**Hand-over after the customer visit: automatic solar tracker with shading ball**

The customer makes weather and solar instruments and sells them from a catalogue to weather stations, universities and solar plants. They want a two-axis tracker that points a pyrheliometer at the sun all day and keeps a ball's shadow on a pyranometer. They expect to sell about 300 a year. Sites are often unattended roofs, and installers bring only hand tools.

**Tracking**
- Full circle in azimuth, horizon to zenith in elevation, slewing at 5°/s.
- Aim within 0.1° in calm air. It must keep tracking in 20 m/s wind.

**Instruments**
- Two sun-pointing mounts for 4 kg each, centre of mass within 50 mm of the elevation axis. The pyrheliometer has a 40 mm tube.
- One shaded pyranometer (2 kg) and one in free sun (1 kg). Domes are 50 mm across, detectors 60 to 95 mm above the feet. Feet take two M5 screws 65 mm apart, or two screws from below 46 mm apart.
- A spare level mount for 3 kg, used while the shading is off.
- A careless 100 N push on the ball must not bend its support.

**Site**
- Foundation: four M10 studs on a 150 mm circle, up to 1.5° out of level.
- Everything that turns stays within 0.75 m of the azimuth axis and above 100 mm of lying snow.
- At most 20 kg including its stand, without customers' extra instruments.
- −20 to +40 °C, IP65.
- One lead with a five-pin M12 plug brings 24 V DC, earth and RS-485. Power: 30 W at most.

**The maker**
A machine and sheet-metal shop that also welds. Its tumbler takes pieces up to 300 mm long. Trackers are assembled singly at a bench.

**Design reasoning**

**What the sky and the weather ask of the drives**

1. *Load cases.* Wind of 20 m/s gives 245 Pa.
   - Azimuth, wind from the side on the linkage: 0.05 m² × 245 Pa × 2 (drag) × 0.32 m = 8 N·m.
   - Elevation, arms upright: 0.03 m² × 245 Pa × 2 × 0.285 m = 4 N·m. The linkage's own weight adds about 4 N·m (0.8 kg at 0.425 m, two 0.22 kg arms at 0.2 m). Two 4 kg instruments 50 mm off the axis add 4 N·m. Together: 12 N·m.

**Keeping a shadow still while the sun moves**

2. *A parallelogram carries the ball.* On rigid arms the ball would circle the elevation axis, which lies inside the head, where no pyranometer can stand. A third drive could move the ball separately, but needs its own motor, seal and calibration. Instead, two arms, a beam, a lower link and a fixed anchor form a parallelogram. The beam keeps its attitude, so the ball circles a point 228 mm behind the axis and 113 mm above it. The angle at the corners runs from 24° to 124° over the whole travel, so the linkage never flattens.

3. *Arm length and ball.* The crossbar sits 425 mm out. Arms of 550 mm would sweep 0.78 m, over the limit; arms of 300 mm would make the ball hide 13.7° of sky instead of 9.7°. The arms pass 41 mm above the axis, over the instrument feet, so the shadow line wanders. With the detector 262 mm behind the axis and 147 mm above it, the miss is 48.5·cos(e − 45°) − 41, at most 7.5 mm. The dome then needs 25 + 7.5 = 32.5 mm of full shadow. The Ø72 ball gives 36 − 2 = 34 mm.

4. *Ball support.* The 6.35 mm rod is hardened 420 stainless: 100 N × 140 mm / 25 mm³ = 560 MPa, too much for soft bar. The hollow PA12 ball keeps weight off the arm ends.

5. *Pyranometer shelf.* It slides 52 mm on two rails behind the head, for detectors 55 to 107 mm high. The unshaded station stands 155 mm to the side. Fully raised, with 3 kg on it, the slotted legs see about 20 MPa (30 N × 168 mm / 260 mm³).

**Turning slowly, even in frost**

6. *Strain wave gears.* A worm drive holds without power, but wear opens its backlash. Both axes use a hollow size 17 strain wave unit, 100:1, rated at 31 N·m, whose cross-roller bearing also carries the joint.

7. *A belt stage before the gear.* The NEMA 17 stepper gives 0.5 × 0.8 = 0.4 N·m on the move. Gear drag in hard frost is estimated at 0.72 N·m, so direct drive would stall. A 15:40 belt raises the input to 1.01 N·m. Output is (1.01 − 0.24) × 100 × 0.7 = 54 N·m when warm and about 20 N·m in frost, against 12 needed. One full step is 1.8° / 267 = 0.007°; 5°/s takes 222 rpm.

8. *Elevation shaft.* The gear turns the left flange directly. A 17.46 mm shaft through its hollow input turns the right one and runs in a floating 6002 bearing at the far wall.

9. *Homing.* A half-disc flag in an optical switch tells which way home lies, so homing never runs into a stop. In elevation a 6 mm pin in a groove stops the flange about 2.5° past each end.

**Full circles without wound-up leads**

10. *A slip ring in a standing tube.* A cable loop would twist and need a stop. An eight-ring capsule sits in the top of a fixed tube through the azimuth gear: two rings each for plus, minus and earth, one for each bus line. A loose fork turns its rotor with the head. Instrument leads plug into the head's rear wall and turn with it.

**Rain out, aim in**

11. *Head.* A 130 × 156 mm hollow 6063 extrusion forms walls, corner columns and shelf rails in one piece. Both side walls are faced, because they set the elevation bearings. Cord seals lie inside the corner screws. Lip seals run on ground stainless hubs, and the side flanges are cupped over the two elevation seals.

12. *Instrument aim.* Set screws hold the pyrheliometer by two rings and trim it by about 1°. A sun sensor on the second mount corrects the calculated sun position; it is pulled down on three push screws, metal to metal.

**Standing level on a crooked roof**

13. *Base and stand.* Four ball-ended M10 × 1 screws lift the base's lugs by up to 7 mm over 201 mm, or 2°. A spherical washer under each M8 foot screw follows the tilt. Arc slots give 10° of turning towards north. The stand lifts the sweep above the snow; its upper part is aluminium to save mass.

**How the pieces are made**

- Base: sand-cast A356, then machined. Its tapered hollow shape suits a core, and 300 a year carry a pattern.
- Stand plates, lid, shelf, beam plates, link: laser-cut, which leaves outlines free. The steel post is galvanised and painted white after welding.
- Hubs, carriers, flanges, shafts: turned, so seal and bearing seats are concentric.
- Floor and cover: milled from plate for their seal grooves.
- Instrument brackets: sawn from angle, so no bend upsets their squareness.
- Arms: sawn T-slot profile. Steel sleeves take the screw preload past its thin lips.
- Beam plates, link and heavy plates get a 0.4 mm chamfer, as they don't suit the tumbler.
- Bought: motors, reducers, belts, pulleys, bearing, seals, slip ring, switches, pyrheliometer, connectors.

**Assembly and service**

1. Weld and coat the stand; run in the levelling screws.
2. Build both gear modules on the bench.
3. Fit the azimuth module to the floor, then the housing, rear fittings and base.
4. Draw in the supply lead and fit slip ring and fork.
5. Fit the elevation gear, shaft and motor, then press on the idle end.
6. Fit the controller, cover and lid.
7. On the stand: level, add arms, beam, link and ball, then instruments.

The pyrheliometer slides out rearward after the two outer screws at each ring are slackened. Changing the elevation belt means drawing the shaft.

**Check against the brief**

- Travel: met; full circle, −5° to +95°.
- 5°/s and 20 m/s wind: met on paper with 20 N·m in frost; the cold drag is an estimate, to be tested.
- Aim of 0.1°: to be tested. The shaft twists 0.01° per N·m between the two sides. For a 4 kg instrument on the sun sensor's single bracket it is likely missed, as the bracket alone can twist by about 0.1°. This mount needs a front and a rear plate like the pyrheliometer's in place of that bracket, whose 22 mm hole lets no instrument tube through; the twist that then remains has to be worked out.
- Instrument loads: strength met: 4 kg on the thin rim of one cradle plate gives 40 N × 34 mm / 54 mm³ = 25 MPa and the shelf sees about 20, while both alloys yield above 150; the reducer bearing's moment rating is to be confirmed. The second sun-pointing mount is missed: it is free only if the sun sensor comes off. The sensor must get a bracket of its own near the root of the right arm; its clearance and added mass have to be worked out.
- Shading: not shown yet, as only 1.5 mm is left at 45° for play, aiming error and shelf height. An aim 0.1° off takes 0.7 mm of that; the rest has to be added up, and the ball enlarged if the sum is over; to be tested.
- Detector heights and feet: met; 55 to 107 mm on the shelf, and both hole patterns there and on the lid's spare mount. Its seat is 114 mm across, with its own two screws 100 mm apart, outside feet of up to 90 mm. On a 76 mm seat they would lie under the foot, 2 mm from the holes for screws from below. So the instrument is screwed to the seat first, and the seat to the lid, where four holes leave room for screw heads and ends.
- Push on the ball: met for the rod, with 560 MPa against over 1000 for hardened 420; arms, beam, link and anchor bracket are still to be calculated, the thread insert in the nylon ball is to be tested, and the drive may slip and need homing.
- Foundation and levelling: met; 2° against 1.5°.
- Sweep: met; 0.66 m of 0.75 m.
- Snow: leads hang lowest, an estimated 140 mm up with instruments upright; to be tested.
- Mass: 18 kg estimated; to be weighed.
- Temperature and IP65: to be tested.
- Supply plug: met. 30 W: estimated right at the limit; to be tested. The draw with both motors moving must be worked out first; if it is over, the axes must move in turn.

Weak spots still open: there are no encoders, so under cloud lost steps stay until the next homing. Each axis needs one, unless nightly homing is enough for the customer, who has yet to be asked. There is no brake; without power only motor detent and gear friction hold the pose. If a sum shows that they can't bear the 12 N·m in elevation, that motor needs a brake. The spare mount on the lid lies in the beam's shadow while the linkage is fitted.

**A second instrument still without a firm place**

The two changes called for above in any case, both at the second sun mount, are not yet in the model that follows. Both hold up its release, as each answers a need in the brief.

design.py (build123d, millimetres) builds the pieces and their assembly, and ends with product, the parts list, where each made piece names the folder of its shop programs. Its other words: bodies: what moves as one, the first standing still; joins: how the copies of a body hold; joints: a tree, each at 0 in the pose drawn; holds_by: the pair that keeps a setting, or hand, or load; stops: copies that meet at the end of a range; loops: pins that close a linkage; couples: gears, screws, belts and cables; cables: drawn only; order: each copy with the way it comes from, and how far; show: about six seconds of the product at work; stands: false if it is held, hung or bolted down; mounted: what a wall, door or bench holds; in_place: wound, tied or threaded where it sits; carries: the load of its use; yearly: how many are made in a year; spec: the ratings, loads, sizes and flows of such a product; turn: leaves its place by turning; drives: what moves each axis; tools: tool points with their payload; unit: two parts of one bought reducer or screw. Part 1 of 4:

FILE: design.py
"""Automatic solar tracker: two strain wave axes, pyrheliometer, sun sensor and shading ball."""

from math import atan2, cos, degrees, hypot, radians, sin, tan

from build123d import *


# ---------------------------------------------------------------- sizes
PITCH = {2: 0.4, 3: 0.5, 4: 0.7, 5: 0.8, 6: 1, 8: 1.25}
CLEAR = {2: 2.2, 3: 3.4, 4: 4.5, 5: 5.5, 6: 6.6, 8: 9, 10: 11}
WASHER = {4: (4.3, 9, 0.8), 5: (5.3, 10, 1), 6: (6.4, 12, 1.6), 8: (8.4, 16, 1.6), "wide 3": (3.2, 9, 0.8), "wide 5": (5.3, 15, 1.2),
          "lock 3": (3.1, 5.6, 1), "sealing 5": (5.7, 9, 1), "sealing 6": (6.7, 11, 1)}
CORD, CORD_ROOM, CORD_ROOM_W = 1.5, 1.15, 2  # O-rings of 1.5 are squeezed 23%
SHEET, PLATE, THICK_PLATE, HEAVY_PLATE = 3.04, 4.76, 9.53, 12.7  # plate, bar and tube are inch stock
LEAD_IN = 0.5
EDGE_BREAK = 0.4  # chamfer on the outlines of pieces that are too long or too heavy to be tumbled
RING_LEAD_IN, RING_LEAD_ANGLE = 1, 30  # the mouth of a bore that an O-ring enters is wider than the ring
RING_LEAD_L = RING_LEAD_IN / tan(radians(RING_LEAD_ANGLE))

# Post and pedestal adapter
POST_FOOT_D, POST_FOOT_PCD = 180, 150
POST_D, POST_WALL, POST_TOP = 101.6, 3.2, 157
POST_FLANGE_D, ADAPTER_D, ADAPTER_PCD, ADAPTER_TURN, ADAPTER_SWING = 160, 157, 138, -111, 8
GUSSET_W, GUSSET_H, GUSSET_TOE, GUSSET_SNIPE, GUSSET_TURN = 18, 24, 2, 5, -25
NECK_D, NECK_WALL, PEDESTAL_BORE = 114.3, 6.35, 60
NECK_BEVEL = 4  # for the weld inside the neck's foot
DISC_D, DISC_TOP = 228, 216
NORTH_NOTCH_W, NORTH_NOTCH_DEEP, NORTH_NOTCH_TURN = 18, 6, 10
NECK_Z = POST_TOP + THICK_PLATE
NECK_L = DISC_TOP - HEAVY_PLATE - NECK_Z
POST_L = POST_TOP - 2 * THICK_PLATE

# Base: a square body with a lug at each corner
BASE_TURN, BASE_LIFT = -8, 1
BASE_SIDE, BASE_H, BASE_R, BASE_TAPER, BASE_WALL = 118, 70, 12, 3.5, 6
BOSS_D, BOSS_H, SPOT_D, SPOT_T = 56, 5, 47, 9
LUG_PCD, LUG_REACH, LUG_W, LUG_H, LUG_R = 184, 109, 39, 13, 11
NORTH_MARK_D, NORTH_MARK_AT = 3.175, (106.5, 15.5)  # an upright groove in the front lug, by the disc's notch
LUG_SPOT_D, LUG_SPOT_DEEP, FOOT_HOLE = 22, 2.5, 10  # spot faces under the foot washers
SPHERICAL_D, SPHERICAL_BORE, SPHERICAL_R, SPHERICAL_STACK = 17, 8.4, 12, 5.13  # DIN 6319 C for M8, and its height in its seat
DISH_BORE, DISH_MOUTH, DISH_T, DISH_SLOPE = 9.6, 14.5, 3.5, 30  # DIN 6319 D for M8
JACK_AT, JACK_D, JACK_PITCH, JACK_L, JACK_BALL_D, JACK_BALL_H = (100, -10), 10, 1, 16, 6, 1  # each lifts its lug 0 to 7, two degrees in all
PAD_D, PAD_T, PAD_POCKET_D = 11.112, 3, 11.2
INLET_Z, INLET_TURN = 24, 45  # supply socket for an angled plug, under the instruments' sweep
EARTH_BESIDE = 26  # earth screw beside the supply socket
PORT_D, PORT_PITCH, GLAND_PITCH = 12, 1, 1.5  # M12 x 1 sockets, M12 x 1.5 glands
BASE_Z = DISC_TOP + BASE_LIFT
LUG_SEAT = LUG_H - LUG_SPOT_DEEP

# Head
HEAD_W, HEAD_D, HEAD_R, HEAD_Z = 130, 156, 6, 300
FLOOR_T, HOUSING_H, COVER_T, COVER_EDGE_R = 12, 117, 6, 3
SIDE_WALL, END_WALL, COLUMN = 10, 6, 13.5  # walls and corner columns
CORNER_SCREWS = [(x * 57.5, y * 70.5) for x, y in ((1, 1), (-1, 1), (-1, -1), (1, -1))]
FLOOR_CBORE, FLOOR_CBORE_DEEP, CORNER_THREAD, PILLAR_THREAD, BRACKET_THREAD, CARRIER_THREAD = 9.5, 5.5, 11, 7, 8, 6.3
DOWELS, DOWEL_D, DOWEL_DEEP, DOWEL_PRESS = [(61.5, 64.5), (-61.5, -64.5)], 3, 4, 0.02
CORD_D, CORD_GROOVE_W, CORD_GROOVE_DEEP = 1.78, 2.4, 1.35  # sealing cords
CORD_W, CORD_DEPTH, CORD_CORNER = 122, 150, 18
AXIS_Z = 380
REAR_PORTS = {"desiccant": (-27, 16), "pyrheliometer": (0, 16), "sensor": (27, 16), "diffuse": (-27, 38), "receiver": (0, 38), "global": (27, 38)}
VENT_AT = (32, 58)  # in the floor
RAIL_X, RAIL_W, RAIL_H = 47.5, 15, 12  # two rails on the rear wall keep the shelf clear of the lid
LID_W, LID_D, LID_R, LID_GAP, LID_SPACER_D = 138, 176, 3, 6, 9.525
SEAT_D, SEAT_Y, SEAT_SCREWS, SEAT_PIN = 114, -20, 100, (-28, 14)
SEAT_HOLES, SEAT_UNDER_HOLES = 65, 46  # pyranometer feet: two M5 from above, 65 apart, or two from below, 46 apart
SEAT_SINK_D, SEAT_ROOM_D, LEVEL_AT = 9, 12, (-52, 45)
SHELF_Z, SHELF_T, SHELF_W, SHELF_END_D, SHELF_R, SHELF_ROOT = 420, 7.94, 114, 90, 12, 130
SHELF_TRAVEL, SHELF_DROP, SHELF_FORK_W, SHELF_FORK_TOP, SHELF_THREAD = 52, 119, 76, 58, 12
SHELF_SCREW_DROPS, RECEIVER_AT, GLOBAL_X = (43, 57), (20, 160), 155
SHELF_BACK = HEAD_D / 2 + RAIL_H
HOUSING_Z = HEAD_Z + FLOOR_T
COVER_Z = HOUSING_Z + HOUSING_H
LID_Z = COVER_Z + COVER_T + LID_GAP

# Joint module, the same on both axes; z runs inward from the wall's outer face
CARRIER_D, CARRIER_T, CARRIER_PCD, CARRIER_CBORE, CARRIER_CBORE_DEEP = 101, 7, 91, 7.6, 4.2
CARRIER_SEAT_D, CARRIER_RELIEF = 97, 0.6  # the rim stands clear of the cover
SPIGOT_D, SPIGOT_L, SPIGOT_PLAY = 82, 9, 0.05
RING_ROOT_D, RING_GROOVE_W, RING_Z = 78.2, 3.15, 3  # O-ring 78 x 2.5
SEAL_D = 65  # shaft seal 50 x 65 x 7
GEAR_D, GEAR_PILOT_D, GEAR_PCD, GEAR_FLANGE_T, GEAR_BACK_D, GEAR_END = 79, 63, 71, 12, 62, 35  # size 17 strain wave unit
OUTPUT_D, OUTPUT_PCD, PILOT_D, PILOT_L, PILOT_DEEP = 48, 36, 24, 3, 3.2
INPUT_D, INPUT_BORE, INPUT_END = 25, 19, 50
GEAR_BACK_PCD, GEAR_BACK_HOLES, GEAR_BACK_THREAD = 54, 12, 7  # M3 in the unit's back
GEAR_RATIO, GEAR_RATED, GEAR_EFFICIENCY, GEAR_DRAG = 100, 31, 0.7, 0.24  # drag: N m at the input at 20 C, up to three times that in frost
HUB_D, HUB_T, HUB_STEP_D, IDLE_NOSE_D, IDLE_NOSE_L = 50, 8, 45, 19, 4.5
HUB_DOWEL_D, HUB_DOWEL_L, HUB_DOWEL_OUT = 4, 10, 4
SHAFT_D, JOURNAL_D, TUBE_BORE = 17.462, 15, 8
KEY_W, KEY_L, KEYSEAT_DEEP, KEYWAY_TOP = 5, 12, 3, 9.8  # DIN 6885 key 5 x 5
TUBE_KEY_H, TUBE_KEY_L, TUBE_KEY_Z, TUBE_KEYSEAT_DEEP = 3, 8, -3, 1.9  # DIN 6885-3 key 5 x 3
BEARING_D, BEARING_W, BEARING_LIP_D, IDLE_BOSS_D, IDLE_END = 32, 9, 26, 42, 16.5  # 6002
CLIP_Z, CLIP_T, CLIP_GROOVE_D, CLIP_GROOVE_W = 2.7, 1.2, 33.7, 1.3  # DIN 472 circlip 32
WAVE_T, WAVE_PRELOAD = 1, 0.3
STOP_R, STOP_D, STOP_L, STOP_GROOVE_W, STOP_GROOVE_DEEP, STOP_OVERRUN, STOP_OUT = 37.4, 6, 12, 6.6, 3.2, 2, 3.8
BELT_PITCH, BIG_TEETH, SMALL_TEETH, BELT_CENTRES, BELT_W, BELT_T, BELT_Z = 3, 40, 15, 47.2, 6, 1.2, 40.5  # HTD 180-3M
PULLEY_FACE, PULLEY_FLANGE, PULLEY_HUB_L, BIG_HUB_D, SMALL_HUB_D = 7, 1, 5, 32, 13
MOTOR_W, MOTOR_L, MOTOR_HOLES, MOTOR_PILOT_D, MOTOR_SHAFT_D, MOTOR_SHAFT_L, MOTOR_TORQUE = 42.3, 40, 31, 22, 5, 24, 0.5  # NEMA 17
MOTOR_THREAD, MOTOR_RUNNING, BELT_EFFICIENCY = 4.5, 0.8, 0.95  # running: the share of its holding torque that it gives on the move
MOTOR_TURN, MOTOR_PLATE_Z, MOTOR_PLATE_R, TENSION = 22.5, 58, (23, 41.5), 1
SPACER_D, SPACER_ANGLES = 7.938, (-45, 45, 90)
SWITCH_TURN, SWITCH_HOLES, SWITCH_R, SWITCH_W, SWITCH_H, SWITCH_FORK, SWITCH_SLOT = 75, (28, 35), (17, 39), 6, 11, (5, 8), 3
SWITCH_BLOCK_T, SWITCH_BLOCK_W, SWITCH_EAR_W, SWITCH_BLOCK_HOLE = 11, 8, 7, 3.1
FLAG_Z, FLAG_D, FLAG_T, FLAG_HUB_D, FLAG_L, HOME_AZIMUTH, HOME_ELEVATION = 51, 42, 1, 25, 6, 20, 45
NOTCH_W, NOTCH_DEEP = 3.175, 0.7  # a notch under a set screw clocks its piece and sets it lengthwise
SLIP_D, SLIP_L, SLIP_SEAT_D, SLIP_STUB_D, SLIP_STUB_L, SLIP_FLATS = 12.4, 24, 12.5, 5, 3, 4  # capsule slip ring, in the top of the cable tube
FORK_TURN, FORK_W, FORK_T, FORK_PLAY, FORK_PILLAR_L = 142.5, 8, 1.21, 0.3, 23
CLIP_AT, CLIP_TURN, CLIP_REACH, CLIP_BORE, CLIP_WALL, CLIP_W = 27, 38, 8.5, 3.2, 0.8, 6  # P-clip for the supply cores
GEAR_SEAT = SPIGOT_L + GEAR_FLANGE_T
SWITCH_AT, TUBE_TOP, TUBE_SEAT_D = MOTOR_TURN + SWITCH_TURN, FLAG_Z + FLAG_L, JOURNAL_D - 0.04
MOTOR_Z = MOTOR_PLATE_Z + SHEET
SHAFT_END = HEAD_W / 2 + HUB_T + PILOT_L - 0.3
BEARING_END = IDLE_NOSE_L + BEARING_W
DRIVE_SHOULDER, IDLE_SHOULDER = PILOT_L - HEAD_W / 2, HEAD_W / 2 - BEARING_END
CARRIER_FIT_D, HUB_PILOT_D, FLAG_BORE = SPIGOT_D - SPIGOT_PLAY, PILOT_D - 0.03, 17.5
GEAR_THREAD, SHAFT_THREAD, SWITCH_TAB = 9, 11, 4

# Controller
BOARD_W, BOARD_D, BOARD_T, BOARD_CORNER, BOARD_AT, PILLAR_L = 94, 48, 1.6, 13, (7, -47), 95
BOARD_HOLES = [(-35, -14), (-41, 9), (42, 19), (42, -5)]
BOARD_PLUGS = {"supply": (4.5, 19), "azimuth motor": (31, 10.5), "elevation motor": (18, 10.5), "azimuth home": (31.5, 20), "elevation home": (21.5, 20),
               "global": (-16.5, 19.5), "diffuse": (-26.5, 19.5), "pyrheliometer": (-37.5, 19.5), "sensor": (-22, -19.5), "receiver": (-8, -19.5)}
PILLAR_FLATS, LOOM_D, LOOM_REACH, LOOM_CLIPS = 5.5, 6.35, 10, [(-37, 30), (-37, -30)]  # the five signal leads run as one loom
TIE_TURN, TIE_HEIGHTS, TIE_W, TIE_T, TIE_HEAD = 210, (38, 68), 2.5, 1, 4.5
PILLARS = [(BOARD_AT[0] + x, BOARD_AT[1] + y) for x, y in BOARD_HOLES]
BOARD_Z = HOUSING_Z + PILLAR_L

# Side flanges and instruments; "s" runs toward the sun from the elevation axis
ELEVATION, ELEVATION_RANGE = 27, (-5, 95)
FLANGE_D, FLANGE_T, FLANGE_WEB, FLANGE_RECESS_D = 120, 15, 9, 103
CAP_D, CAP_T, CAP_STEP_D, CAP_EDGE, CAP_POCKET_D, CAP_POCKET_DEEP = 58, 9, 50, 2, 9.5, 5.5
FOOT_S, FOOT_PITCH, ARM_SCREW_S = 38, 40, 19
CRADLE_L, CRADLE_H, CRADLE_T, CRADLE_BORE, TUBE_OUT = 95.25, 68, 6.35, 60, 61
FRONT_S, FRONT_FOOT, REAR_S, REAR_FOOT = 52, 22.225, -62, 31.75
RING_D, RING_GROOVE_D, RING_GROOVE_L, RING_HUB_D, RING_HUB_L = 56, 54.5, 4, 48, 5
RING_FLAT, CRADLE_FLAT, CRADLE_FLAT_R, FLAT_SCREW_PITCH, AIMING_L = 23.5, 26.5, 8, 23, 12
AIMING_SPOT_D, AIMING_SPOT_DEEP = 4.5, 1.5  # spot faces, square to the slanted aiming screws
PYR_D, PYR_FRONT, PYR_CAP_D, PYR_CAP_L, PYR_WINDOW_D = 40, 110, 46, 18, 22
PYR_BACK_D, PYR_BACK, PYR_BACK_L, PYR_PLUG_S = 52, -126, 48, -96
SENSOR_D, SENSOR_BORE, SENSOR_L, SENSOR_FOOT_D, SENSOR_FOOT_T, SENSOR_PCD, SENSOR_GAP = 38, 32, 86, 56, 7, 47, 2.4
SENSOR_HEAD_D, SENSOR_RIM_T, SENSOR_CONE_L, SENSOR_NOSE_D, SENSOR_FACE, SENSOR_SPIGOT_L = 52, 7, 11, 35, 24, 12
HOOD_L, HOOD_WALL, HOOD_FROM, HOOD_R, HOOD_NOSE_R = 29, 1.5, 1, 5, 14
WINDOW_D, WINDOW_T, WINDOW_DEEP, APERTURE_D, APERTURE_T, CHAMBER_D = 24, 2, 4, 6, 1.5, 17  # aperture and chamber
SIGHT_D, SIGHT_R, EYE_RING_Z = 2.5, 22.5, -9.5
MOUTH_D, MOUTH_L, SENSOR_COLLAR_D, SENSOR_COLLAR_L = 33.5, 6.5, 33.4, 6  # the O-ring, 32.7 across, passes clear of the set screws' holes
PUSH_BESIDE, PUSH_L = 25, 10  # a push screw beside each of the sensor's three screws
EYE_SCREW_ANGLES = (0, 195)  # uneven, so that the board fits one way only
EYE_D, EYE_HOLES, EYE_THREAD, GLAND_HOLE_D, AIMING_WALL = 30, 24, 5, 22, 11
FLANGE_FACE = HEAD_W / 2 + HUB_T + FLANGE_WEB
SENSOR_SPIGOT_D = SENSOR_BORE - 0.05
MOUTH_LEAD_L = (MOUTH_D - SENSOR_BORE) / 2 / tan(radians(RING_LEAD_ANGLE))
SENSOR_S = REAR_S + CRADLE_T + SENSOR_GAP

# Shading linkage: a true parallelogram, so that the beam keeps its attitude
ARM_W, ARM_UP, ARM_TAIL, CROSSBAR_S, ARM_TIP = 20, 41, 28, 425, 13  # 20 x 20 profile, slot 6
ARM_SLEEVE_D, ARM_SLEEVE_BORE, ARM_SLEEVE_HOLE, ARM_SLEEVE_IN, ARM_PINCH = 6.96, 5.2, 7, 2.5, 0.1
CROSSBAR_D, SLEEVE_D, COLLAR_D, COLLAR_T, COLLAR_SHANK_D, COLLAR_SHANK_L, END_PLAY = 12.7, 20.637, 32, 3, 16, 9, 0.2
BEAM_PLAY = 0.4  # each side; two plates, the faced block and five turned lengths stray by 0.53 in all
ANCHOR_Y, ANCHOR_Z = -212, 288
BEAM_ANGLE, BEAM_TOP, BEAM_BOTTOM, BEAM_W, BEAM_GAP, BEAM_MARK = 25, 124, -246, 39, HEAVY_PLATE, -182
BLOCK_FROM, BLOCK_TO, BLOCK_W, BLOCK_SCREWS = -14, 114, 30, [(30, -6), (100, -7)]  # rod block
BEAM_SPACER_AT, BEAM_SPACER_D = (-189, 11), 15.875
ROD_D, ROD_UP, ROD_HOLE_L, ROD_GRIP, ROD_THREAD_L, ROD_CLAMP_U = 6.35, 6, 56, 40, 8, 86
ROD_DRAIN_D, ROD_DRAIN_IN = 4, 1  # the rod's hole always faces the rain, and drains at its foot
BALL_D, BALL_U, BALL_WALL, BALL_BOSS_D, BALL_BOSS_L, INSERT_D = 72, 254, 2.5, 15, 12, 7
LINK_W, LINK_END, BUSH_D, BUSH_FLANGE_D, BUSH_L, BUSH_BORE, BUSH_PRESS, PIVOT_D = 20, 10, 10, 14, 2.2, 8.1, 0.08, 7.938
BAR_W, BAR_H, BAR_L, BAR_ROOT, TOE_L, TOE_DROP, TOE_T = 19.05, 21, 164, 26, 10, 4, 2
BRACKET_W, BRACKET_BACK, BRACKET_FRONT, BRACKET_H, BRACKET_R = 124, -54, -91, 20, 3.2
BRACKET_SCREWS = [(x, -63) for x in (-40, -15, 15, 40)]
BAR_SCREW_PITCH, BAR_SCREW_DROP = 10, 13
ARM_NOTCH_X, ARM_NOTCH_Y = ARM_W + 0.5, ARM_UP - ARM_W / 2 - 0.3
CROSSBAR_THREAD, BAR_THREAD, SLEEVE_BORE, PIVOT_HOLE, ROD_HOLE_D, ROD_RUNOUT = 11, 10.5, 13, 5.1, 6.5, 2
LINK_L = hypot(CROSSBAR_S, ARM_UP)
LINK_ANGLE = ELEVATION + degrees(atan2(ARM_UP, CROSSBAR_S))
BEAM_FACE = BEAM_GAP / 2 + SHEET
SLEEVE_L = FLANGE_FACE - BEAM_FACE - COLLAR_T - BEAM_PLAY
BUSH_FLANGE_T = (BEAM_GAP - PLATE) / 2 - END_PLAY
ROD_FROM = BLOCK_TO - ROD_GRIP
ROD_L = BALL_U - BALL_D / 2 + ROD_THREAD_L - ROD_FROM
SHADE_Y, SHADE_Z = 262, 527  # from horizon to zenith the shadow stays within 8 of a detector here, and covers a dome of 50
DETECTOR_H = 68
SHELF_RISE = SHADE_Z - DETECTOR_H - SHELF_Z


# ---------------------------------------------------------------- helpers
UP = (Align.CENTER, Align.CENTER, Align.MIN)
DOWN = (Align.CENTER, Align.CENTER, Align.MAX)
FLIP = Rot(180, 0, 0)


def polar(r, angle):
    return r * cos(radians(angle)), r * sin(radians(angle))


def circle_of(pcd, count, start=0):
    return [polar(pcd / 2, start + 360 * k / count) for k in range(count)]


def frame(origin, z, x=None):
    return Location(Plane(origin, x_dir=x, z_dir=z))


def radial(r, angle, z):
    """A place on a round piece, its z pointing outward."""
    return frame((*polar(r, angle), z), (*polar(1, angle), 0), (0, 0, 1))


def on(z, points, below=False):
    """Places on a face at height z that looks up, or down."""
    return [Pos(x, y, z) * (FLIP if below else Location()) for x, y in points]


def steps(*rows):
    """Half section of a turned shape; each row is diameter, from, to."""
    with BuildSketch(Plane.XZ) as half:
        for d, z0, z1 in rows:
            with Locations((0, z0)):
                Rectangle(d / 2, z1 - z0, align=Align.MIN)
    return half.sketch


def outline(*points):
    """Half section through points (radius, z)."""
    with BuildSketch(Plane.XZ) as half:
        Polygon(*points, align=None)
    return half.sketch


def rims(builder, *wanted):
    """The circular edges (diameter, z) about the axis."""
    return [e for e in builder.edges().filter_by(GeomType.CIRCLE) if hypot(e.arc_center.X, e.arc_center.Y) < 0.01
            and any(abs(2 * e.radius - d) < 0.005 and abs(e.arc_center.Z - z) < 0.005 for d, z in wanted)]


def break_outline(builder):
    """Chamfers the outline of the lowest and of the highest face."""
    ends = builder.faces().sort_by(Axis.Z)
    chamfer(ends[0].outer_wire().edges() + ends[-1].outer_wire().edges(), EDGE_BREAK)


def drill(places, d, depth):
    with Locations(*places):
        Cylinder(d / 2, depth, align=DOWN, mode=Mode.SUBTRACT)


def core_d(size, pitch=None):
    return round(size - (pitch or PITCH[size]) + 0.01, 1)


def core_depth(size, depth):
    """Full depth of the tap drill under a blind thread."""
    return depth + 2.5 * PITCH[size]


def tap_blind(places, size, depth):
    drill(places, size, depth)
    drill(places, core_d(size), core_depth(size, depth))


def ream_blind(places, d, depth):
    drill(places, d, depth)
    drill(places, round(d - 0.2, 1), depth + 0.6)


def hexagon(across, z0, z1, mode=Mode.ADD):
    with BuildSketch(Plane.XY.offset(z0)) as flats:
        RegularPolygon(across / 2, 6, major_radius=False)
    extrude(flats.sketch, z1 - z0, mode=mode)


def ring_lead_in(place):
    """Opens the mouth of a carrier's bore."""
    with Locations(place):
        Cone(SPIGOT_D / 2, SPIGOT_D / 2 + RING_LEAD_IN, RING_LEAD_L, align=DOWN, mode=Mode.SUBTRACT)


def notch(place):
    with Locations(place):
        Box(NOTCH_W, 4 * NOTCH_W, NOTCH_DEEP, align=DOWN, mode=Mode.SUBTRACT)


def rounded_slab(z, side, r):
    with BuildSketch(Plane.XY.offset(z)) as slab:
        RectangleRounded(side, side, r, rotation=45)
    return slab.sketch


def octagon(w, d, corner, r):
    with BuildSketch() as shape:
        Rectangle(w, d)
        chamfer(shape.vertices(), corner)
        fillet(shape.vertices(), r)
    return shape.sketch


def cord_line():
    return octagon(CORD_W, CORD_DEPTH, CORD_CORNER, 6)


def cord_groove():
    with BuildSketch() as groove:
        add(cord_line())
        offset(amount=CORD_GROOVE_W / 2)
        offset(cord_line(), amount=-CORD_GROOVE_W / 2, mode=Mode.SUBTRACT)
    return groove.sketch


def head_outline():
    with BuildSketch() as shape:
        RectangleRounded(HEAD_W, HEAD_D, HEAD_R)
    return shape.sketch


# ---------------------------------------------------------------- places
BASE = Pos(0, 0, BASE_Z) * Rot(0, 0, BASE_TURN)
AZIMUTH_SEAT = Pos(0, 0, HEAD_Z) * Rot(0, 0, -90)
DRIVE_SEAT = frame((-HEAD_W / 2, 0, AXIS_Z), (1, 0, 0), (0, 1, 0))
IDLE_SEAT = frame((HEAD_W / 2, 0, AXIS_Z), (-1, 0, 0), (0, -1, 0))
SEATS = [AZIMUTH_SEAT, DRIVE_SEAT]
MODULES = [seat * Rot(0, 0, MOTOR_TURN) for seat in SEATS]
MOTORS = [module * Pos(BELT_CENTRES, 0, MOTOR_Z) for module in MODULES]
SWITCH_BLOCKS = [seat * Rot(0, 0, SWITCH_AT) * Pos(0, 0, GEAR_END) for seat in SEATS]
SWITCHES = [block * Pos(0, 0, SWITCH_BLOCK_T) for block in SWITCH_BLOCKS]
SLIP_RING = AZIMUTH_SEAT * Rot(0, 0, FORK_TURN) * Pos(0, 0, TUBE_TOP)
FORK = SLIP_RING * Pos(0, 0, GEAR_END + FORK_PILLAR_L - TUBE_TOP)
LEFT, RIGHT = DRIVE_SEAT * Rot(0, 0, -ELEVATION), IDLE_SEAT * Rot(0, 0, ELEVATION)
OUTPUTS = [Pos(0, 0, HEAD_Z) * Rot(0, 0, BASE_TURN), LEFT]
FLAG_TURNS, FLAG_SCREW_TURN = (SWITCH_AT + HOME_AZIMUTH, SWITCH_AT + HOME_ELEVATION - ELEVATION), 90 - SWITCH_AT - HOME_ELEVATION
FLAGS = [seat * Pos(0, 0, FLAG_Z) * Rot(0, 0, turn) for seat, turn in zip(SEATS, FLAG_TURNS)]
SUN = Pos(0, 0, AXIS_Z) * Rot(-ELEVATION, 0, 0)  # its -y points at the sun
FRONT_CRADLE = SUN * frame((-FLANGE_FACE, -FRONT_S, 0), (0, 1, 0), (-1, 0, 0))
REAR_CRADLE = SUN * frame((-FLANGE_FACE, -REAR_S, 0), (0, -1, 0), (-1, 0, 0))
SENSOR_BRACKET = SUN * frame((FLANGE_FACE, -REAR_S, 0), (0, -1, 0), (1, 0, 0))
PYRHELIOMETER = SUN * frame((-FLANGE_FACE - TUBE_OUT, 0, 0), (0, -1, 0), (-1, 0, 0))
PYR_PLUG = PYRHELIOMETER * radial(PYR_BACK_D / 2 + 2, 0, PYR_PLUG_S)
PYR_DRYER = radial(PYR_BACK_D / 2, 160, PYR_BACK + 16)
RINGS = [PYRHELIOMETER * Pos(0, 0, s) for s in (FRONT_S - CRADLE_T, REAR_S)]
SENSOR = SUN * frame((FLANGE_FACE + TUBE_OUT, -SENSOR_S, 0), (0, -1, 0), (1, 0, 0))
SENSOR_HEAD = SENSOR * Pos(0, 0, SENSOR_L)
ARMS = [SUN * frame((side * (FLANGE_FACE + ARM_W / 2), 0, ARM_UP), (0, -1, 0), (1, 0, 0)) for side in (-1, 1)]
CROSSBAR_AT = (SUN * Pos(0, -CROSSBAR_S, ARM_UP)).position
ANCHOR_AT = Vector(0, ANCHOR_Y, ANCHOR_Z)
KNEE_AT = CROSSBAR_AT + ANCHOR_AT - Vector(0, 0, AXIS_Z)
BEAM = frame(CROSSBAR_AT, (1, 0, 0), (0, *polar(1, BEAM_ANGLE)))
BEAM_KNEE = tuple((BEAM.inverse() * Pos(KNEE_AT)).position)[:2]
ROD = BEAM * frame((ROD_FROM, ROD_UP, 0), (1, 0, 0))
BALL = BEAM * frame((BALL_U, ROD_UP, 0), (-1, 0, 0))
LINK = frame(ANCHOR_AT, (1, 0, 0), (0, *polar(1, 180 - LINK_ANGLE)))
PIVOTS = [LINK, LINK * Pos(LINK_L, 0, 0)]
BAR = Pos(0, BRACKET_FRONT, HEAD_Z) * Rot(0, 0, -90)
PORTS = {name: frame((x, HEAD_D / 2, z), (0, 1, 0), (1, 0, 0)) for name, (x, z) in REAR_PORTS.items()}
REAR = {name: Pos(0, 0, HOUSING_Z) * port for name, port in PORTS.items()}
SHELF = Pos(0, 0, SHELF_Z)
SHELF_FIXINGS = [frame((side * RAIL_X, SHELF_BACK + SHELF_T, -drop), (0, 1, 0)) for side in (-1, 1) for drop in SHELF_SCREW_DROPS]
STATIONS = [(0, SHADE_Y), (GLOBAL_X, SHADE_Y)]
SHELF_TAPPED, SHELF_CLEAR = ([(sx + x, sy + y) for sx, sy in STATIONS for x, y in holes] for holes in (circle_of(SEAT_HOLES, 2), circle_of(SEAT_UNDER_HOLES, 2, 90)))
VENT = Pos(*VENT_AT, HEAD_Z) * FLIP
RECEIVER = SHELF * Pos(*RECEIVER_AT)
INLET = Rot(0, 0, INLET_TURN) * Pos(BASE_SIDE / 2 - INLET_Z * tan(radians(BASE_TAPER)), 0, INLET_Z) * Rot(0, 90 - BASE_TAPER, 0)
EARTH = INLET * Pos(0, EARTH_BESIDE, 0)

# Hole patterns that two pieces share
POST_BOLTS = circle_of(ADAPTER_PCD, 3, ADAPTER_TURN)
LUGS = circle_of(LUG_PCD, 4)
JACKS = circle_of(2 * hypot(*JACK_AT), len(LUGS), degrees(atan2(JACK_AT[1], JACK_AT[0])))
NORTH_MARK = (NORTH_MARK_AT[1], -NORTH_MARK_AT[0])
CARRIER_SCREWS = circle_of(CARRIER_PCD, 6)
FLOOR_CARRIER_SCREWS = circle_of(CARRIER_PCD, 6, -90)
GEAR_SCREWS = circle_of(GEAR_PCD, 8, MOTOR_TURN)
SPACERS = [polar(GEAR_PCD / 2, a) for a in SPACER_ANGLES]
SHORT_GEAR_SCREWS = [polar(GEAR_PCD / 2, a) for a in (0, 135, 180, 225, 270)]
OUTPUT_SCREWS = circle_of(OUTPUT_PCD, 6)
HUB_SCREWS, KEY_UP = circle_of(OUTPUT_PCD, 6, -90), Rot(0, 0, 90)
FLANGE_DOWEL, HUB_DOWEL = polar(OUTPUT_PCD / 2, 270), polar(OUTPUT_PCD / 2, 180)
CLIP_SCREW = polar(CLIP_AT, CLIP_TURN)
GEAR_BACK_SCREWS = circle_of(GEAR_BACK_PCD, GEAR_BACK_HOLES, SWITCH_AT + 180 / GEAR_BACK_HOLES)
SWITCH_BLOCK_SCREWS = [polar(GEAR_BACK_PCD / 2, side * 180 / GEAR_BACK_HOLES) for side in (-1, 1)]
FORK_SCREW = (GEAR_BACK_PCD / 2, 0)
MOTOR_SCREWS = [(x * MOTOR_HOLES / 2, y * MOTOR_HOLES / 2) for x in (-1, 1) for y in (-1, 1)]
SWITCH_SCREWS = [(r, 0) for r in SWITCH_HOLES]
FLANGE_FOOT_SCREWS = [(s, y * FOOT_PITCH / 2) for s in (-FOOT_S, FOOT_S) for y in (-1, 1)]
FLANGE_ARM_SCREWS = [(s, ARM_UP) for s in (-ARM_SCREW_S, ARM_SCREW_S)]
SENSOR_SCREWS, PUSH_SCREWS = (circle_of(SENSOR_PCD, 3, 180 + beside) for beside in (0, PUSH_BESIDE))
EYE_SCREWS = [polar(EYE_HOLES / 2, a) for a in EYE_SCREW_ANGLES]
HEAD_LOCK_ANGLES, HEAD_LOCK_Z = (0, 90), SENSOR_L - 3.5
AIMING_ANGLES = (120, 240)
SEAT_FIXINGS = [(0, y * SEAT_SCREWS / 2) for y in (-1, 1)]
BEAM_SCREWS = [*BLOCK_SCREWS, BEAM_SPACER_AT]
BAR_SCREWS = [(0, y * BAR_SCREW_PITCH / 2, -BAR_SCREW_DROP) for y in (-1, 1)]
ARM_HOLES = [radial(ARM_W / 2, 0, s) for s in (-ARM_SCREW_S, ARM_SCREW_S, CROSSBAR_S)]
STOP_ARC = (90 - ELEVATION_RANGE[1] - STOP_OVERRUN, 90 - ELEVATION_RANGE[0] + STOP_OVERRUN)


# ---------------------------------------------------------------- pedestal
def make_post_foot():
    with BuildPart() as foot:
        Cylinder(POST_FOOT_D / 2, THICK_PLATE, align=UP)
        break_outline(foot)
        drill(on(THICK_PLATE, [(0, 0)]), PEDESTAL_BORE, THICK_PLATE)
        drill(on(THICK_PLATE, circle_of(POST_FOOT_PCD, 4, 45)), CLEAR[10], THICK_PLATE)
    return foot.part


def tube(d, bore, length):
    with BuildPart() as piece:
        Cylinder(d / 2, length, align=UP)
        Cylinder(bore / 2, length, align=UP, mode=Mode.SUBTRACT)
    return piece.part


def make_post_tube():
    return tube(POST_D, POST_D - 2 * POST_WALL, POST_L)


def make_post_flange():
    with BuildPart() as flange:
        Cylinder(POST_FLANGE_D / 2, THICK_PLATE, align=UP)
        break_outline(flange)
        drill(on(THICK_PLATE, [(0, 0)]), PEDESTAL_BORE, THICK_PLATE)
        drill(on(THICK_PLATE, POST_BOLTS), 8, THICK_PLATE)
    return flange.part


def make_post_gusset():
    """x runs out from the tube, y down from the flange."""
    with BuildPart() as gusset:
        with BuildSketch():
            Polygon((GUSSET_SNIPE, 0), (GUSSET_W, 0), (GUSSET_W, GUSSET_TOE), (GUSSET_TOE, GUSSET_H), (0, GUSSET_H), (0, GUSSET_SNIPE), align=None)
        extrude(amount=PLATE)
    return gusset.part


def make_adapter_flange():
    """Its arc slots let the installer turn the tracker to north."""
    with BuildPart() as flange:
        with BuildSketch():
            Circle(ADAPTER_D / 2)
            Circle(PEDESTAL_BORE / 2, mode=Mode.SUBTRACT)
            for k in range(len(POST_BOLTS)):
                arc = Edge.make_circle(ADAPTER_PCD / 2, start_angle=-ADAPTER_SWING / 4, end_angle=ADAPTER_SWING)
                SlotArc(arc, CLEAR[8], rotation=ADAPTER_TURN + 120 * k, mode=Mode.SUBTRACT)
        extrude(amount=THICK_PLATE)
    return flange.part


def make_adapter_neck():
    """Its foot is bevelled and welded from inside only, before the disc goes on: no bead lies outside, where the post bolts' washers run."""
    bore = NECK_D - 2 * NECK_WALL
    with BuildPart() as neck:
        add(tube(NECK_D, bore, NECK_L))
        chamfer(rims(neck, (bore, 0)), NECK_BEVEL)
    return neck.part


def make_adapter_disc():
    with BuildPart() as disc:
        with BuildSketch():
            Circle(DISC_D / 2)
            Circle(PEDESTAL_BORE / 2, mode=Mode.SUBTRACT)
            with PolarLocations(DISC_D / 2, 1, NORTH_NOTCH_TURN - 90):
                RectangleRounded(2 * NORTH_NOTCH_DEEP, NORTH_NOTCH_W, 2, mode=Mode.SUBTRACT)
        extrude(amount=HEAVY_PLATE)
        break_outline(disc)
        drill(on(HEAVY_PLATE, LUGS), 8, HEAVY_PLATE)
        drill(on(HEAVY_PLATE, JACKS), JACK_D, HEAVY_PLATE)
    return disc.part


def base_side(z, wall=0):
    return BASE_SIDE - 2 * wall - 2 * z * tan(radians(BASE_TAPER))


def base_outside(stock=0):
    """The base's outer shape, with machining stock under its feet and on its boss."""
    with BuildPart() as casting:
        loft([rounded_slab(z, base_side(z), BASE_R) for z in (-stock, BASE_H)], ruled=True)
        fillet(casting.edges().group_by(Axis.Z)[-1], 2)
        for turn in (0, 90):
            with BuildPart() as lugs:
                with BuildSketch(Plane.XY.offset(-stock)):
                    RectangleRounded(2 * LUG_REACH + stock * 0.1, LUG_W + stock * 0.1, LUG_R, rotation=turn)
                extrude(amount=LUG_H + stock, taper=3)
                fillet(lugs.edges().group_by(Axis.Z)[-1], 2)
        with Locations((0, 0, BASE_H)):
            Cone(BOSS_D / 2 + 0.5, BOSS_D / 2, BOSS_H + stock, align=UP)
        fillet(rims(casting, (BOSS_D + 1, BASE_H)), 3)
        fillet([e for e in casting.edges().filter_by_position(Axis.Z, LUG_H - 0.01, LUG_H + 0.01) if e.center().length < LUG_PCD / 2 - LUG_SPOT_D / 2], 2)
    return casting.part


def base_hollow(stock=0):
    with BuildPart() as hollow:
        loft([rounded_slab(z, base_side(z, BASE_WALL), BASE_R - BASE_WALL + 2) for z in (-stock, BASE_H - BASE_WALL)], ruled=True)
        fillet(hollow.edges().group_by(Axis.Z)[-1], 4)
    return hollow.part


def make_base():
    """Each lug stands on a jack screw, and its foot screw pulls it down on that with 4 kN (6 N m). Both are turned with everything in place."""
    top = BASE_H + BOSS_H
    with BuildPart() as base:
        add(base_outside())
        add(base_hollow(), mode=Mode.SUBTRACT)
        revolve(steps((SPOT_D, BASE_H - BASE_WALL, top - SPOT_T), (PORT_D, 0, top), (PILOT_D, top - PILOT_DEEP, top)), Axis.Z, mode=Mode.SUBTRACT)
        chamfer(rims(base, (PILOT_D, top)), LEAD_IN)
        drill(on(top, OUTPUT_SCREWS), CLEAR[5], SPOT_T)
        ream_blind(on(top, [FLANGE_DOWEL]), HUB_DOWEL_D + 0.03, HUB_DOWEL_OUT + 0.5)
        drill(on(LUG_H, LUGS), LUG_SPOT_D, LUG_SPOT_DEEP)
        drill(on(LUG_H, LUGS), FOOT_HOLE, LUG_H)
        drill(on(0, JACKS, below=True), PAD_POCKET_D, PAD_T)
        drill(on(LUG_H, [NORTH_MARK]), NORTH_MARK_D, LUG_H)
        drill([INLET * Pos(0, 0, 1)], PORT_D, BASE_WALL + 2)
        drill([EARTH * Pos(0, 0, 1)], 5, BASE_WALL + 2)
    return base.part


def make_jack_pad():
    """Hardened; it lies flush in the lug's underside and takes the jack screw's ball."""
    with BuildPart() as pad:
        Cylinder(PAD_D / 2, PAD_T, align=UP)
        chamfer(rims(pad, (PAD_D, PAD_T)), LEAD_IN)
    return pad.part


# ---------------------------------------------------------------- head
def make_floor_plate():
    with BuildPart() as floor:
        extrude(head_outline(), FLOOR_T)
        chamfer(floor.edges().group_by(Axis.Z)[0] + floor.edges().group_by(Axis.Z)[-1], LEAD_IN)
        drill(on(FLOOR_T, [(0, 0)]), SPIGOT_D, FLOOR_T)
        ring_lead_in(FLIP)
        drill(on(FLOOR_T, [VENT_AT]), PORT_D, FLOOR_T)
        extrude(Pos(0, 0, FLOOR_T) * cord_groove(), -CORD_GROOVE_DEEP, mode=Mode.SUBTRACT)
        tap_blind(on(0, FLOOR_CARRIER_SCREWS, below=True), 4, CARRIER_THREAD)
        drill(on(FLOOR_T, CORNER_SCREWS), CLEAR[5], FLOOR_T)
        drill(on(0, CORNER_SCREWS, below=True), FLOOR_CBORE, FLOOR_CBORE_DEEP)
        ream_blind(on(FLOOR_T, DOWELS), DOWEL_D - DOWEL_PRESS, DOWEL_DEEP)
        tap_blind(on(FLOOR_T, PILLARS + LOOM_CLIPS), 3, PILLAR_THREAD)
        tap_blind(on(0, BRACKET_SCREWS, below=True), 4, BRACKET_THREAD)
    return floor.part


def housing_section():
    with BuildSketch() as section:
        add(head_outline())
        with Locations(*[(side * RAIL_X, HEAD_D / 2) for side in (-1, 1)]):
            RectangleRounded(RAIL_W, 2 * RAIL_H, 1)
        add(octagon(HEAD_W - 2 * SIDE_WALL, HEAD_D - 2 * END_WALL, COLUMN, 4), mode=Mode.SUBTRACT)
    return section.sketch


SHELF_HOLES = [Pos(0, -SHELF_T, SHELF_Z - HOUSING_Z) * place for place in SHELF_FIXINGS]


def make_housing():
    """Both side walls are faced, since they set the elevation bearings. Every screw hole is blind, so that none passes a seal."""
    with BuildPart() as housing:
        extrude(housing_section(), HOUSING_H)
        break_outline(housing)
        for seat in (DRIVE_SEAT, IDLE_SEAT):
            wall = Pos(0, 0, -HOUSING_Z) * seat * FLIP
            drill([wall], SPIGOT_D, SIDE_WALL)
            ring_lead_in(wall)
            tap_blind([wall * Pos(x, y) for x, y in CARRIER_SCREWS], 4, CARRIER_THREAD)
        tap_blind(on(HOUSING_H, CORNER_SCREWS) + on(0, CORNER_SCREWS, below=True), 5, CORNER_THREAD)
        ream_blind(on(0, DOWELS, below=True), DOWEL_D + 0.03, DOWEL_DEEP + 1)
        tap_blind(SHELF_HOLES, 6, SHELF_THREAD)
        drill(PORTS.values(), PORT_D, END_WALL)
    return housing.part


def make_cover():
    with BuildPart() as cover:
        extrude(head_outline(), COVER_T)
        fillet(cover.edges().group_by(Axis.Z)[-1], COVER_EDGE_R)
        chamfer(cover.edges().group_by(Axis.Z)[0], LEAD_IN)
        extrude(cord_groove(), CORD_GROOVE_DEEP, mode=Mode.SUBTRACT)
        drill(on(COVER_T, CORNER_SCREWS), CLEAR[5], COVER_T)
    return cover.part


def make_lid_spacer():
    return tube(LID_SPACER_D, CLEAR[5], LID_GAP)


def on_lid(points):
    return [(x, y + SEAT_Y) for x, y in points]


def make_lid():
    """Shades the head. Its seat lies in the beam's shadow: it takes the installer's level, and a pyranometer only while the linkage is off."""
    with BuildPart() as lid:
        with BuildSketch():
            RectangleRounded(LID_W, LID_D, LID_R)
        extrude(amount=PLATE)
        drill(on(PLATE, CORNER_SCREWS), CLEAR[5], PLATE)
        drill(on(PLATE, [LEVEL_AT, *on_lid(SEAT_FIXINGS)]), 4, PLATE)
        drill(on(PLATE, on_lid(circle_of(SEAT_HOLES, 2) + circle_of(SEAT_UNDER_HOLES, 2, 90))), SEAT_ROOM_D, PLATE)  # room for screw ends and heads
        drill(on(PLATE, on_lid([SEAT_PIN])), DOWEL_D - DOWEL_PRESS, PLATE)
    return lid.part


def make_pyranometer_seat():
    """The instrument is screwed to it first; its own two screws lie outside the foot."""
    with BuildPart() as seat:
        Cylinder(SEAT_D / 2, PLATE, align=UP)
        drill(on(PLATE, circle_of(SEAT_HOLES, 2)), 5, PLATE)
        drill(on(PLATE, circle_of(SEAT_UNDER_HOLES, 2, 90)), CLEAR[5], PLATE)
        drill(on(PLATE, [SEAT_PIN]), DOWEL_D + 0.2, PLATE)
        with Locations(*on(PLATE, SEAT_FIXINGS)):
            CounterSinkHole(CLEAR[4] / 2, SEAT_SINK_D / 2, PLATE, 90)
    return seat.part


def shelf_plan(back):
    with BuildSketch() as plan:
        Polygon((SHELF_W / 2, back), (SHELF_W / 2, SHELF_ROOT), (GLOBAL_X, SHADE_Y), (-SHELF_END_D / 2, SHADE_Y), (-SHELF_W / 2, SHELF_ROOT), (-SHELF_W / 2, back), align=None)
        with Locations((GLOBAL_X / 2, SHADE_Y)):
            SlotCenterToCenter(GLOBAL_X, SHELF_END_D)
    return plan.sketch


def shelf_leg_cuts():
    """The fork round the rear ports, and the two slots; y is the height over the shelf's top."""
    first, last = SHELF_SCREW_DROPS[0], SHELF_SCREW_DROPS[1] + SHELF_TRAVEL
    with BuildSketch() as cuts:
        with Locations((0, -SHELF_FORK_TOP)):
            RectangleRounded(SHELF_FORK_W, SHELF_DROP, 8, align=(Align.CENTER, Align.MAX))
        with Locations(*[(side * RAIL_X, -(first + last) / 2) for side in (-1, 1)]):
            SlotCenterToCenter(last - first, CLEAR[6], rotation=90)
    return cuts.sketch


def make_rear_shelf():
    """Slides up its rails until the middle pyranometer's detector lies in the ball's shadow; the outer one stands in free sun, beside the linkage."""
    wall, face, tip = SHELF_BACK, SHELF_BACK + SHELF_T, SHADE_Y + SHELF_END_D
    with BuildPart() as shelf:
        with BuildSketch(Plane.YZ) as section:
            Polygon((wall, 0), (wall, -SHELF_DROP), (face, -SHELF_DROP), (face, -SHELF_T), (tip, -SHELF_T), (tip, 0), align=None)
            fillet(section.vertices().sort_by_distance((face, -SHELF_T, 0))[0], SHELF_R)
            fillet(section.vertices().sort_by_distance((wall, 0, 0))[0], SHELF_R + SHELF_T)
        extrude(amount=GLOBAL_X + SHELF_END_D, both=True)
        extrude(shelf_plan(0), -SHELF_DROP, mode=Mode.INTERSECT)
        extrude(Plane.XZ.offset(-face) * shelf_leg_cuts(), SHELF_T, mode=Mode.SUBTRACT)
        drill(on(0, SHELF_TAPPED), 5, SHELF_T)
        drill(on(0, SHELF_CLEAR), CLEAR[5], SHELF_T)
        drill(on(0, [RECEIVER_AT]), PORT_D, SHELF_T)
    return shelf.part


# ---------------------------------------------------------------- joint module
def carrier(outside, inside):
    """Flange, spigot and O-ring groove that both kinds of carrier share."""
    with BuildPart() as piece:
        revolve(steps((CARRIER_D, -CARRIER_T, -CARRIER_RELIEF), (CARRIER_SEAT_D, -CARRIER_T, 0), (CARRIER_FIT_D, 0, SPIGOT_L), *outside), Axis.Z)
        revolve(steps((SPIGOT_D, RING_Z, RING_Z + RING_GROOVE_W)) - steps((RING_ROOT_D, 0, SPIGOT_L)), Axis.Z, mode=Mode.SUBTRACT)
        revolve(steps((SEAL_D, -CARRIER_T, 0), *inside), Axis.Z, mode=Mode.SUBTRACT)
        chamfer(rims(piece, (CARRIER_D, -CARRIER_T), (SEAL_D, -CARRIER_T), (CARRIER_FIT_D, SPIGOT_L)), LEAD_IN)
        drill(on(-CARRIER_T, CARRIER_SCREWS, below=True), CLEAR[4], CARRIER_T)
        drill(on(-CARRIER_T, CARRIER_SCREWS, below=True), CARRIER_CBORE, CARRIER_CBORE_DEEP)
    return piece.part


def stop_groove():
    with BuildSketch() as groove:
        SlotArc(Edge.make_circle(STOP_R, start_angle=STOP_ARC[0], end_angle=STOP_ARC[1]), STOP_GROOVE_W)
    return groove.sketch

def make_drive_carrier():
    """On the elevation axis its groove stops the flange, so that no key feels a stall. The azimuth axis has a slip ring, and needs no stop."""
    with BuildPart() as piece:
        add(carrier([], [(GEAR_PILOT_D, 0, SPIGOT_L)]))
        chamfer(rims(piece, (GEAR_PILOT_D, SPIGOT_L)), LEAD_IN)
        tap_blind(on(SPIGOT_L, GEAR_SCREWS), 4, GEAR_THREAD)
        extrude(Pos(0, 0, -CARRIER_T) * stop_groove(), STOP_GROOVE_DEEP, mode=Mode.SUBTRACT)
    return piece.part


def make_idle_carrier():
    with BuildPart() as piece:
        add(carrier([(IDLE_BOSS_D, 0, IDLE_END)], [(HUB_D + 6, 0, 1), (BEARING_D, 0, BEARING_END + WAVE_T), (BEARING_LIP_D, 0, IDLE_END)]))
        revolve(steps((CLIP_GROOVE_D, CLIP_Z, CLIP_Z + CLIP_GROOVE_W)), Axis.Z, mode=Mode.SUBTRACT)
        chamfer(rims(piece, (BEARING_D, 1), (IDLE_BOSS_D, IDLE_END)), LEAD_IN)
    return piece.part


def hub(nose_d, nose_l, hole_d):
    """The lip seal runs on its rim, which is ground; an O-ring on its step shuts the joint round the screws. Key and dowel keep both flanges in phase."""
    back = -HUB_T - PILOT_L
    with BuildPart() as piece:
        revolve(steps((HUB_PILOT_D, back, 0), (HUB_STEP_D, -HUB_T, 0), (HUB_D, CORD_ROOM - HUB_T, 0), (nose_d, 0, nose_l)), Axis.Z)
        drill(on(nose_l, [(0, 0)]), JOURNAL_D, nose_l - back)
        chamfer(rims(piece, (HUB_PILOT_D, back), (HUB_D, 0), (HUB_D, CORD_ROOM - HUB_T), (nose_d, nose_l), (JOURNAL_D, nose_l), (JOURNAL_D, back)), 0.4)
        with Locations((0, 0, back)):
            Box(KEYWAY_TOP, KEY_W, nose_l - back, align=(Align.MIN, Align.CENTER, Align.MIN), mode=Mode.SUBTRACT)
        drill(on(0, HUB_SCREWS), hole_d, HUB_T)
        drill(on(0, [HUB_DOWEL]), HUB_DOWEL_D - DOWEL_PRESS, HUB_T)
    return piece.part


def make_output_hub():
    return hub(HUB_PILOT_D, PILOT_L, CLEAR[5])


def make_idle_hub():
    return hub(IDLE_NOSE_D, IDLE_NOSE_L, 5)


def keyseat(end):
    """Open at the shaft's end (1 or -1), so that the key goes in after the hub."""
    with BuildSketch(Plane.XZ.offset(KEYSEAT_DEEP - JOURNAL_D / 2)) as seat:
        with Locations((0, end * SHAFT_END)):
            SlotOverall(2 * KEY_L, KEY_W, rotation=90)
    return seat.sketch


FLAG_NOTCH = radial(SHAFT_D / 2, 90, FLAG_Z + FLAG_L / 2 - HEAD_W / 2)


def make_elevation_shaft():
    slip_d = JOURNAL_D - 0.03
    with BuildPart() as shaft:
        revolve(steps((slip_d, -SHAFT_END, SHAFT_END), (SHAFT_D, DRIVE_SHOULDER, IDLE_SHOULDER), (JOURNAL_D + 0.01, 0, IDLE_SHOULDER + BEARING_W - 0.5)), Axis.Z)
        chamfer(rims(shaft, (slip_d, -SHAFT_END), (slip_d, SHAFT_END)), LEAD_IN)
        tap_blind(on(SHAFT_END, [(0, 0)]) + on(-SHAFT_END, [(0, 0)], below=True), 6, SHAFT_THREAD)
        for end in (-1, 1):
            extrude(keyseat(end), -KEYSEAT_DEEP, mode=Mode.SUBTRACT)
        notch(FLAG_NOTCH)
    return shaft.part


def tube_keyseat():
    with BuildSketch(Plane.XZ.offset(TUBE_KEYSEAT_DEEP - JOURNAL_D / 2)) as seat:
        with Locations((0, TUBE_KEY_Z)):
            SlotOverall(TUBE_KEY_L, KEY_W, rotation=90)
    return seat.sketch


TUBE_NOTCH_TURN = FLAG_TURNS[0] + FLAG_SCREW_TURN - 90 - BASE_TURN
TUBE_NOTCH = radial(SHAFT_D / 2, TUBE_NOTCH_TURN, FLAG_Z + FLAG_L / 2)


def make_cable_tube():
    """Stands still inside the azimuth gear and holds the slip ring. Its key and its notch clock the flag to the hub, which is dowelled to the base."""
    bottom = -HUB_T
    with BuildPart() as piece:
        revolve(steps((TUBE_SEAT_D, bottom, TUBE_TOP), (SHAFT_D, PILOT_L, TUBE_TOP)), Axis.Z)
        revolve(steps((TUBE_BORE, bottom, TUBE_TOP), (SLIP_SEAT_D, TUBE_TOP - SLIP_L, TUBE_TOP)), Axis.Z, mode=Mode.SUBTRACT)
        chamfer(rims(piece, (TUBE_SEAT_D, bottom), (SHAFT_D, TUBE_TOP), (SLIP_SEAT_D, TUBE_TOP), (TUBE_BORE, bottom)), LEAD_IN)
        extrude(tube_keyseat(), -TUBE_KEYSEAT_DEEP, mode=Mode.SUBTRACT)
        notch(TUBE_NOTCH)
    return piece.part


def make_slip_ring_fork():
    """Turns the slip ring's rotor with the head, loosely by its flats, so that the wires carry no torque."""
    with BuildPart() as fork:
        with BuildSketch():
            with Locations((-SLIP_STUB_D / 2 - 1, 0)):
                RectangleRounded(FORK_SCREW[0] + FORK_W, FORK_W, 0.8, align=(Align.MIN, Align.CENTER))
            with Locations((-SLIP_STUB_D / 2, 0)):
                SlotOverall(2 * SLIP_STUB_D + 4, SLIP_FLATS + FORK_PLAY, mode=Mode.SUBTRACT)
            with Locations(FORK_SCREW):
                Circle(CLEAR[3] / 2, mode=Mode.SUBTRACT)
        extrude(amount=FORK_T)
    return fork.part


FLAG_SCREW = radial(FLAG_HUB_D / 2, FLAG_SCREW_TURN, FLAG_L / 2)


def flag_gap():
    with BuildSketch() as gap:
        Rectangle(FLAG_D + 8, FLAG_D, align=(Align.CENTER, Align.MAX))
        Circle(FLAG_HUB_D / 2, mode=Mode.SUBTRACT)
        fillet(gap.vertices().sort_by_distance((0, 0, 0))[:2], 2.5)
    return gap.sketch


def make_home_flag():
    """A half disc: from any place, the switch's level tells which way home lies, so that homing never meets a stop."""
    with BuildPart() as flag:
        revolve(steps((FLAG_D, 0, FLAG_T), (FLAG_HUB_D, 0, FLAG_L)), Axis.Z)
        drill(on(FLAG_L, [(0, 0)]), FLAG_BORE, FLAG_L)
        chamfer(rims(flag, (FLAG_BORE, FLAG_L)), LEAD_IN)
        extrude(flag_gap(), FLAG_T, mode=Mode.SUBTRACT)
        drill([FLAG_SCREW], 3, FLAG_HUB_D / 2)
    return flag.part


def make_switch_block():
    """Holds the home switch on the reducer's back by two close-fitting screws. It touches nothing that moves when the belt is tensioned."""
    ear, across = SWITCH_BLOCK_SCREWS[1]
    with BuildPart() as block:
        with BuildSketch() as plan:
            with Locations((ear, 0)):
                SlotCenterToCenter(2 * across, SWITCH_EAR_W, rotation=90)
                RectangleRounded(SWITCH_R[1] - ear, SWITCH_BLOCK_W, 2, align=(Align.MIN, Align.CENTER))
            fillet(plan.vertices().sort_by_distance((ear + SWITCH_EAR_W / 2, 0, 0))[:2], 1.5)
        extrude(amount=SWITCH_BLOCK_T)
        drill(on(SWITCH_BLOCK_T, SWITCH_BLOCK_SCREWS), SWITCH_BLOCK_HOLE, SWITCH_BLOCK_T)
        drill(on(SWITCH_BLOCK_T, SWITCH_SCREWS), 3, SWITCH_BLOCK_T)
    return block.part


def make_motor_plate():
    """Its three slots let the motor slide outward to tension the belt."""
    inner, outer = MOTOR_PLATE_R
    with BuildPart() as plate:
        with BuildSketch() as shape:
            Circle(outer)
            Polygon((0, 0), polar(3 * outer, SPACER_ANGLES[0] - 10), (3 * outer, 0), polar(3 * outer, SPACER_ANGLES[-1] + 10), align=None, mode=Mode.INTERSECT)
            with Locations((BELT_CENTRES, 0)):
                RectangleRounded(MOTOR_W, MOTOR_W, 5)
            Circle(inner, mode=Mode.SUBTRACT)
            with Locations((BELT_CENTRES, 0)):
                Circle(MOTOR_PILOT_D / 2 + 0.1, mode=Mode.SUBTRACT)
                with Locations(*MOTOR_SCREWS):
                    Circle(CLEAR[3] / 2, mode=Mode.SUBTRACT)
            with Locations(*SPACERS):
                SlotCenterToCenter(2 * TENSION, CLEAR[4], mode=Mode.SUBTRACT)
        extrude(amount=SHEET)
        drill(on(SHEET, [CLIP_SCREW]), 3, SHEET)
    return plate.part


def make_motor_spacer():
    return tube(SPACER_D, CLEAR[4], MOTOR_PLATE_Z - GEAR_SEAT)


def make_controller_board():
    with BuildPart() as board:
        with BuildSketch() as shape:
            Rectangle(BOARD_W, BOARD_D)
            chamfer(shape.vertices().group_by(Axis.Y)[0].sort_by(Axis.X)[-1], BOARD_CORNER)
        extrude(amount=BOARD_T)
        drill(on(BOARD_T, BOARD_HOLES), 3.2, BOARD_T)
    return board.part


# ---------------------------------------------------------------- flanges and instruments
def make_side_flange():
    """Cupped over the carrier, so that it sheds rain from the seal."""
    face, back = -HUB_T - FLANGE_WEB, FLANGE_T - HUB_T - FLANGE_WEB
    with BuildPart() as flange:
        revolve(steps((FLANGE_D, face, back)), Axis.Z)
        revolve(steps((FLANGE_RECESS_D, -HUB_T, back), (PILOT_D, -HUB_T - PILOT_DEEP, back), (CLEAR[6], face, back)), Axis.Z, mode=Mode.SUBTRACT)
        chamfer(rims(flange, (FLANGE_D, face), (FLANGE_D, back), (FLANGE_RECESS_D, back), (PILOT_D, -HUB_T)), LEAD_IN)
        drill(on(-HUB_T, OUTPUT_SCREWS), CLEAR[5], FLANGE_WEB)
        drill(on(-HUB_T, FLANGE_FOOT_SCREWS + FLANGE_ARM_SCREWS), 5, FLANGE_WEB)
        drill(on(face, FLANGE_ARM_SCREWS, below=True), ARM_SLEEVE_HOLE, ARM_SLEEVE_IN)
        drill(on(-HUB_T, [FLANGE_DOWEL]), HUB_DOWEL_D + 0.03, FLANGE_WEB)
        drill(on(-HUB_T, [(0, STOP_R)]), STOP_D - DOWEL_PRESS, FLANGE_WEB)
    return flange.part


def make_flange_cap():
    """Covers the hub screws; an O-ring on its step keeps rain from their holes and from the shaft."""
    with BuildPart() as cap:
        revolve(steps((CAP_STEP_D, 0, CAP_T), (CAP_D, CORD_ROOM, CAP_T)), Axis.Z)
        chamfer(rims(cap, (CAP_D, CAP_T)), CAP_EDGE)
        drill(on(CAP_T, [(0, 0)]), CLEAR[6], CAP_T)
        drill(on(0, OUTPUT_SCREWS, below=True), CAP_POCKET_D, CAP_POCKET_DEEP)
    return cap.part


def foot_holes(s):
    """Where the foot of a plate whose outer face lies at s takes its screws."""
    return [frame((CRADLE_T, y * FOOT_PITCH / 2, abs(s) - FOOT_S), (1, 0, 0)) for y in (-1, 1)]


def on_flat(x):
    """Where the two screws that bear on a ring's flat pass x."""
    return [frame((x, y * FLAT_SCREW_PITCH / 2, CRADLE_T / 2), (1, 0, 0)) for y in (-1, 1)]


AIMING_SPOTS = [Pos(TUBE_OUT, 0, 0) * radial(CRADLE_H / 2 / abs(sin(radians(a))) - AIMING_SPOT_DEEP, a, CRADLE_T / 2) for a in AIMING_ANGLES]
AIMING_HOLES = AIMING_SPOTS + on_flat(CRADLE_L)
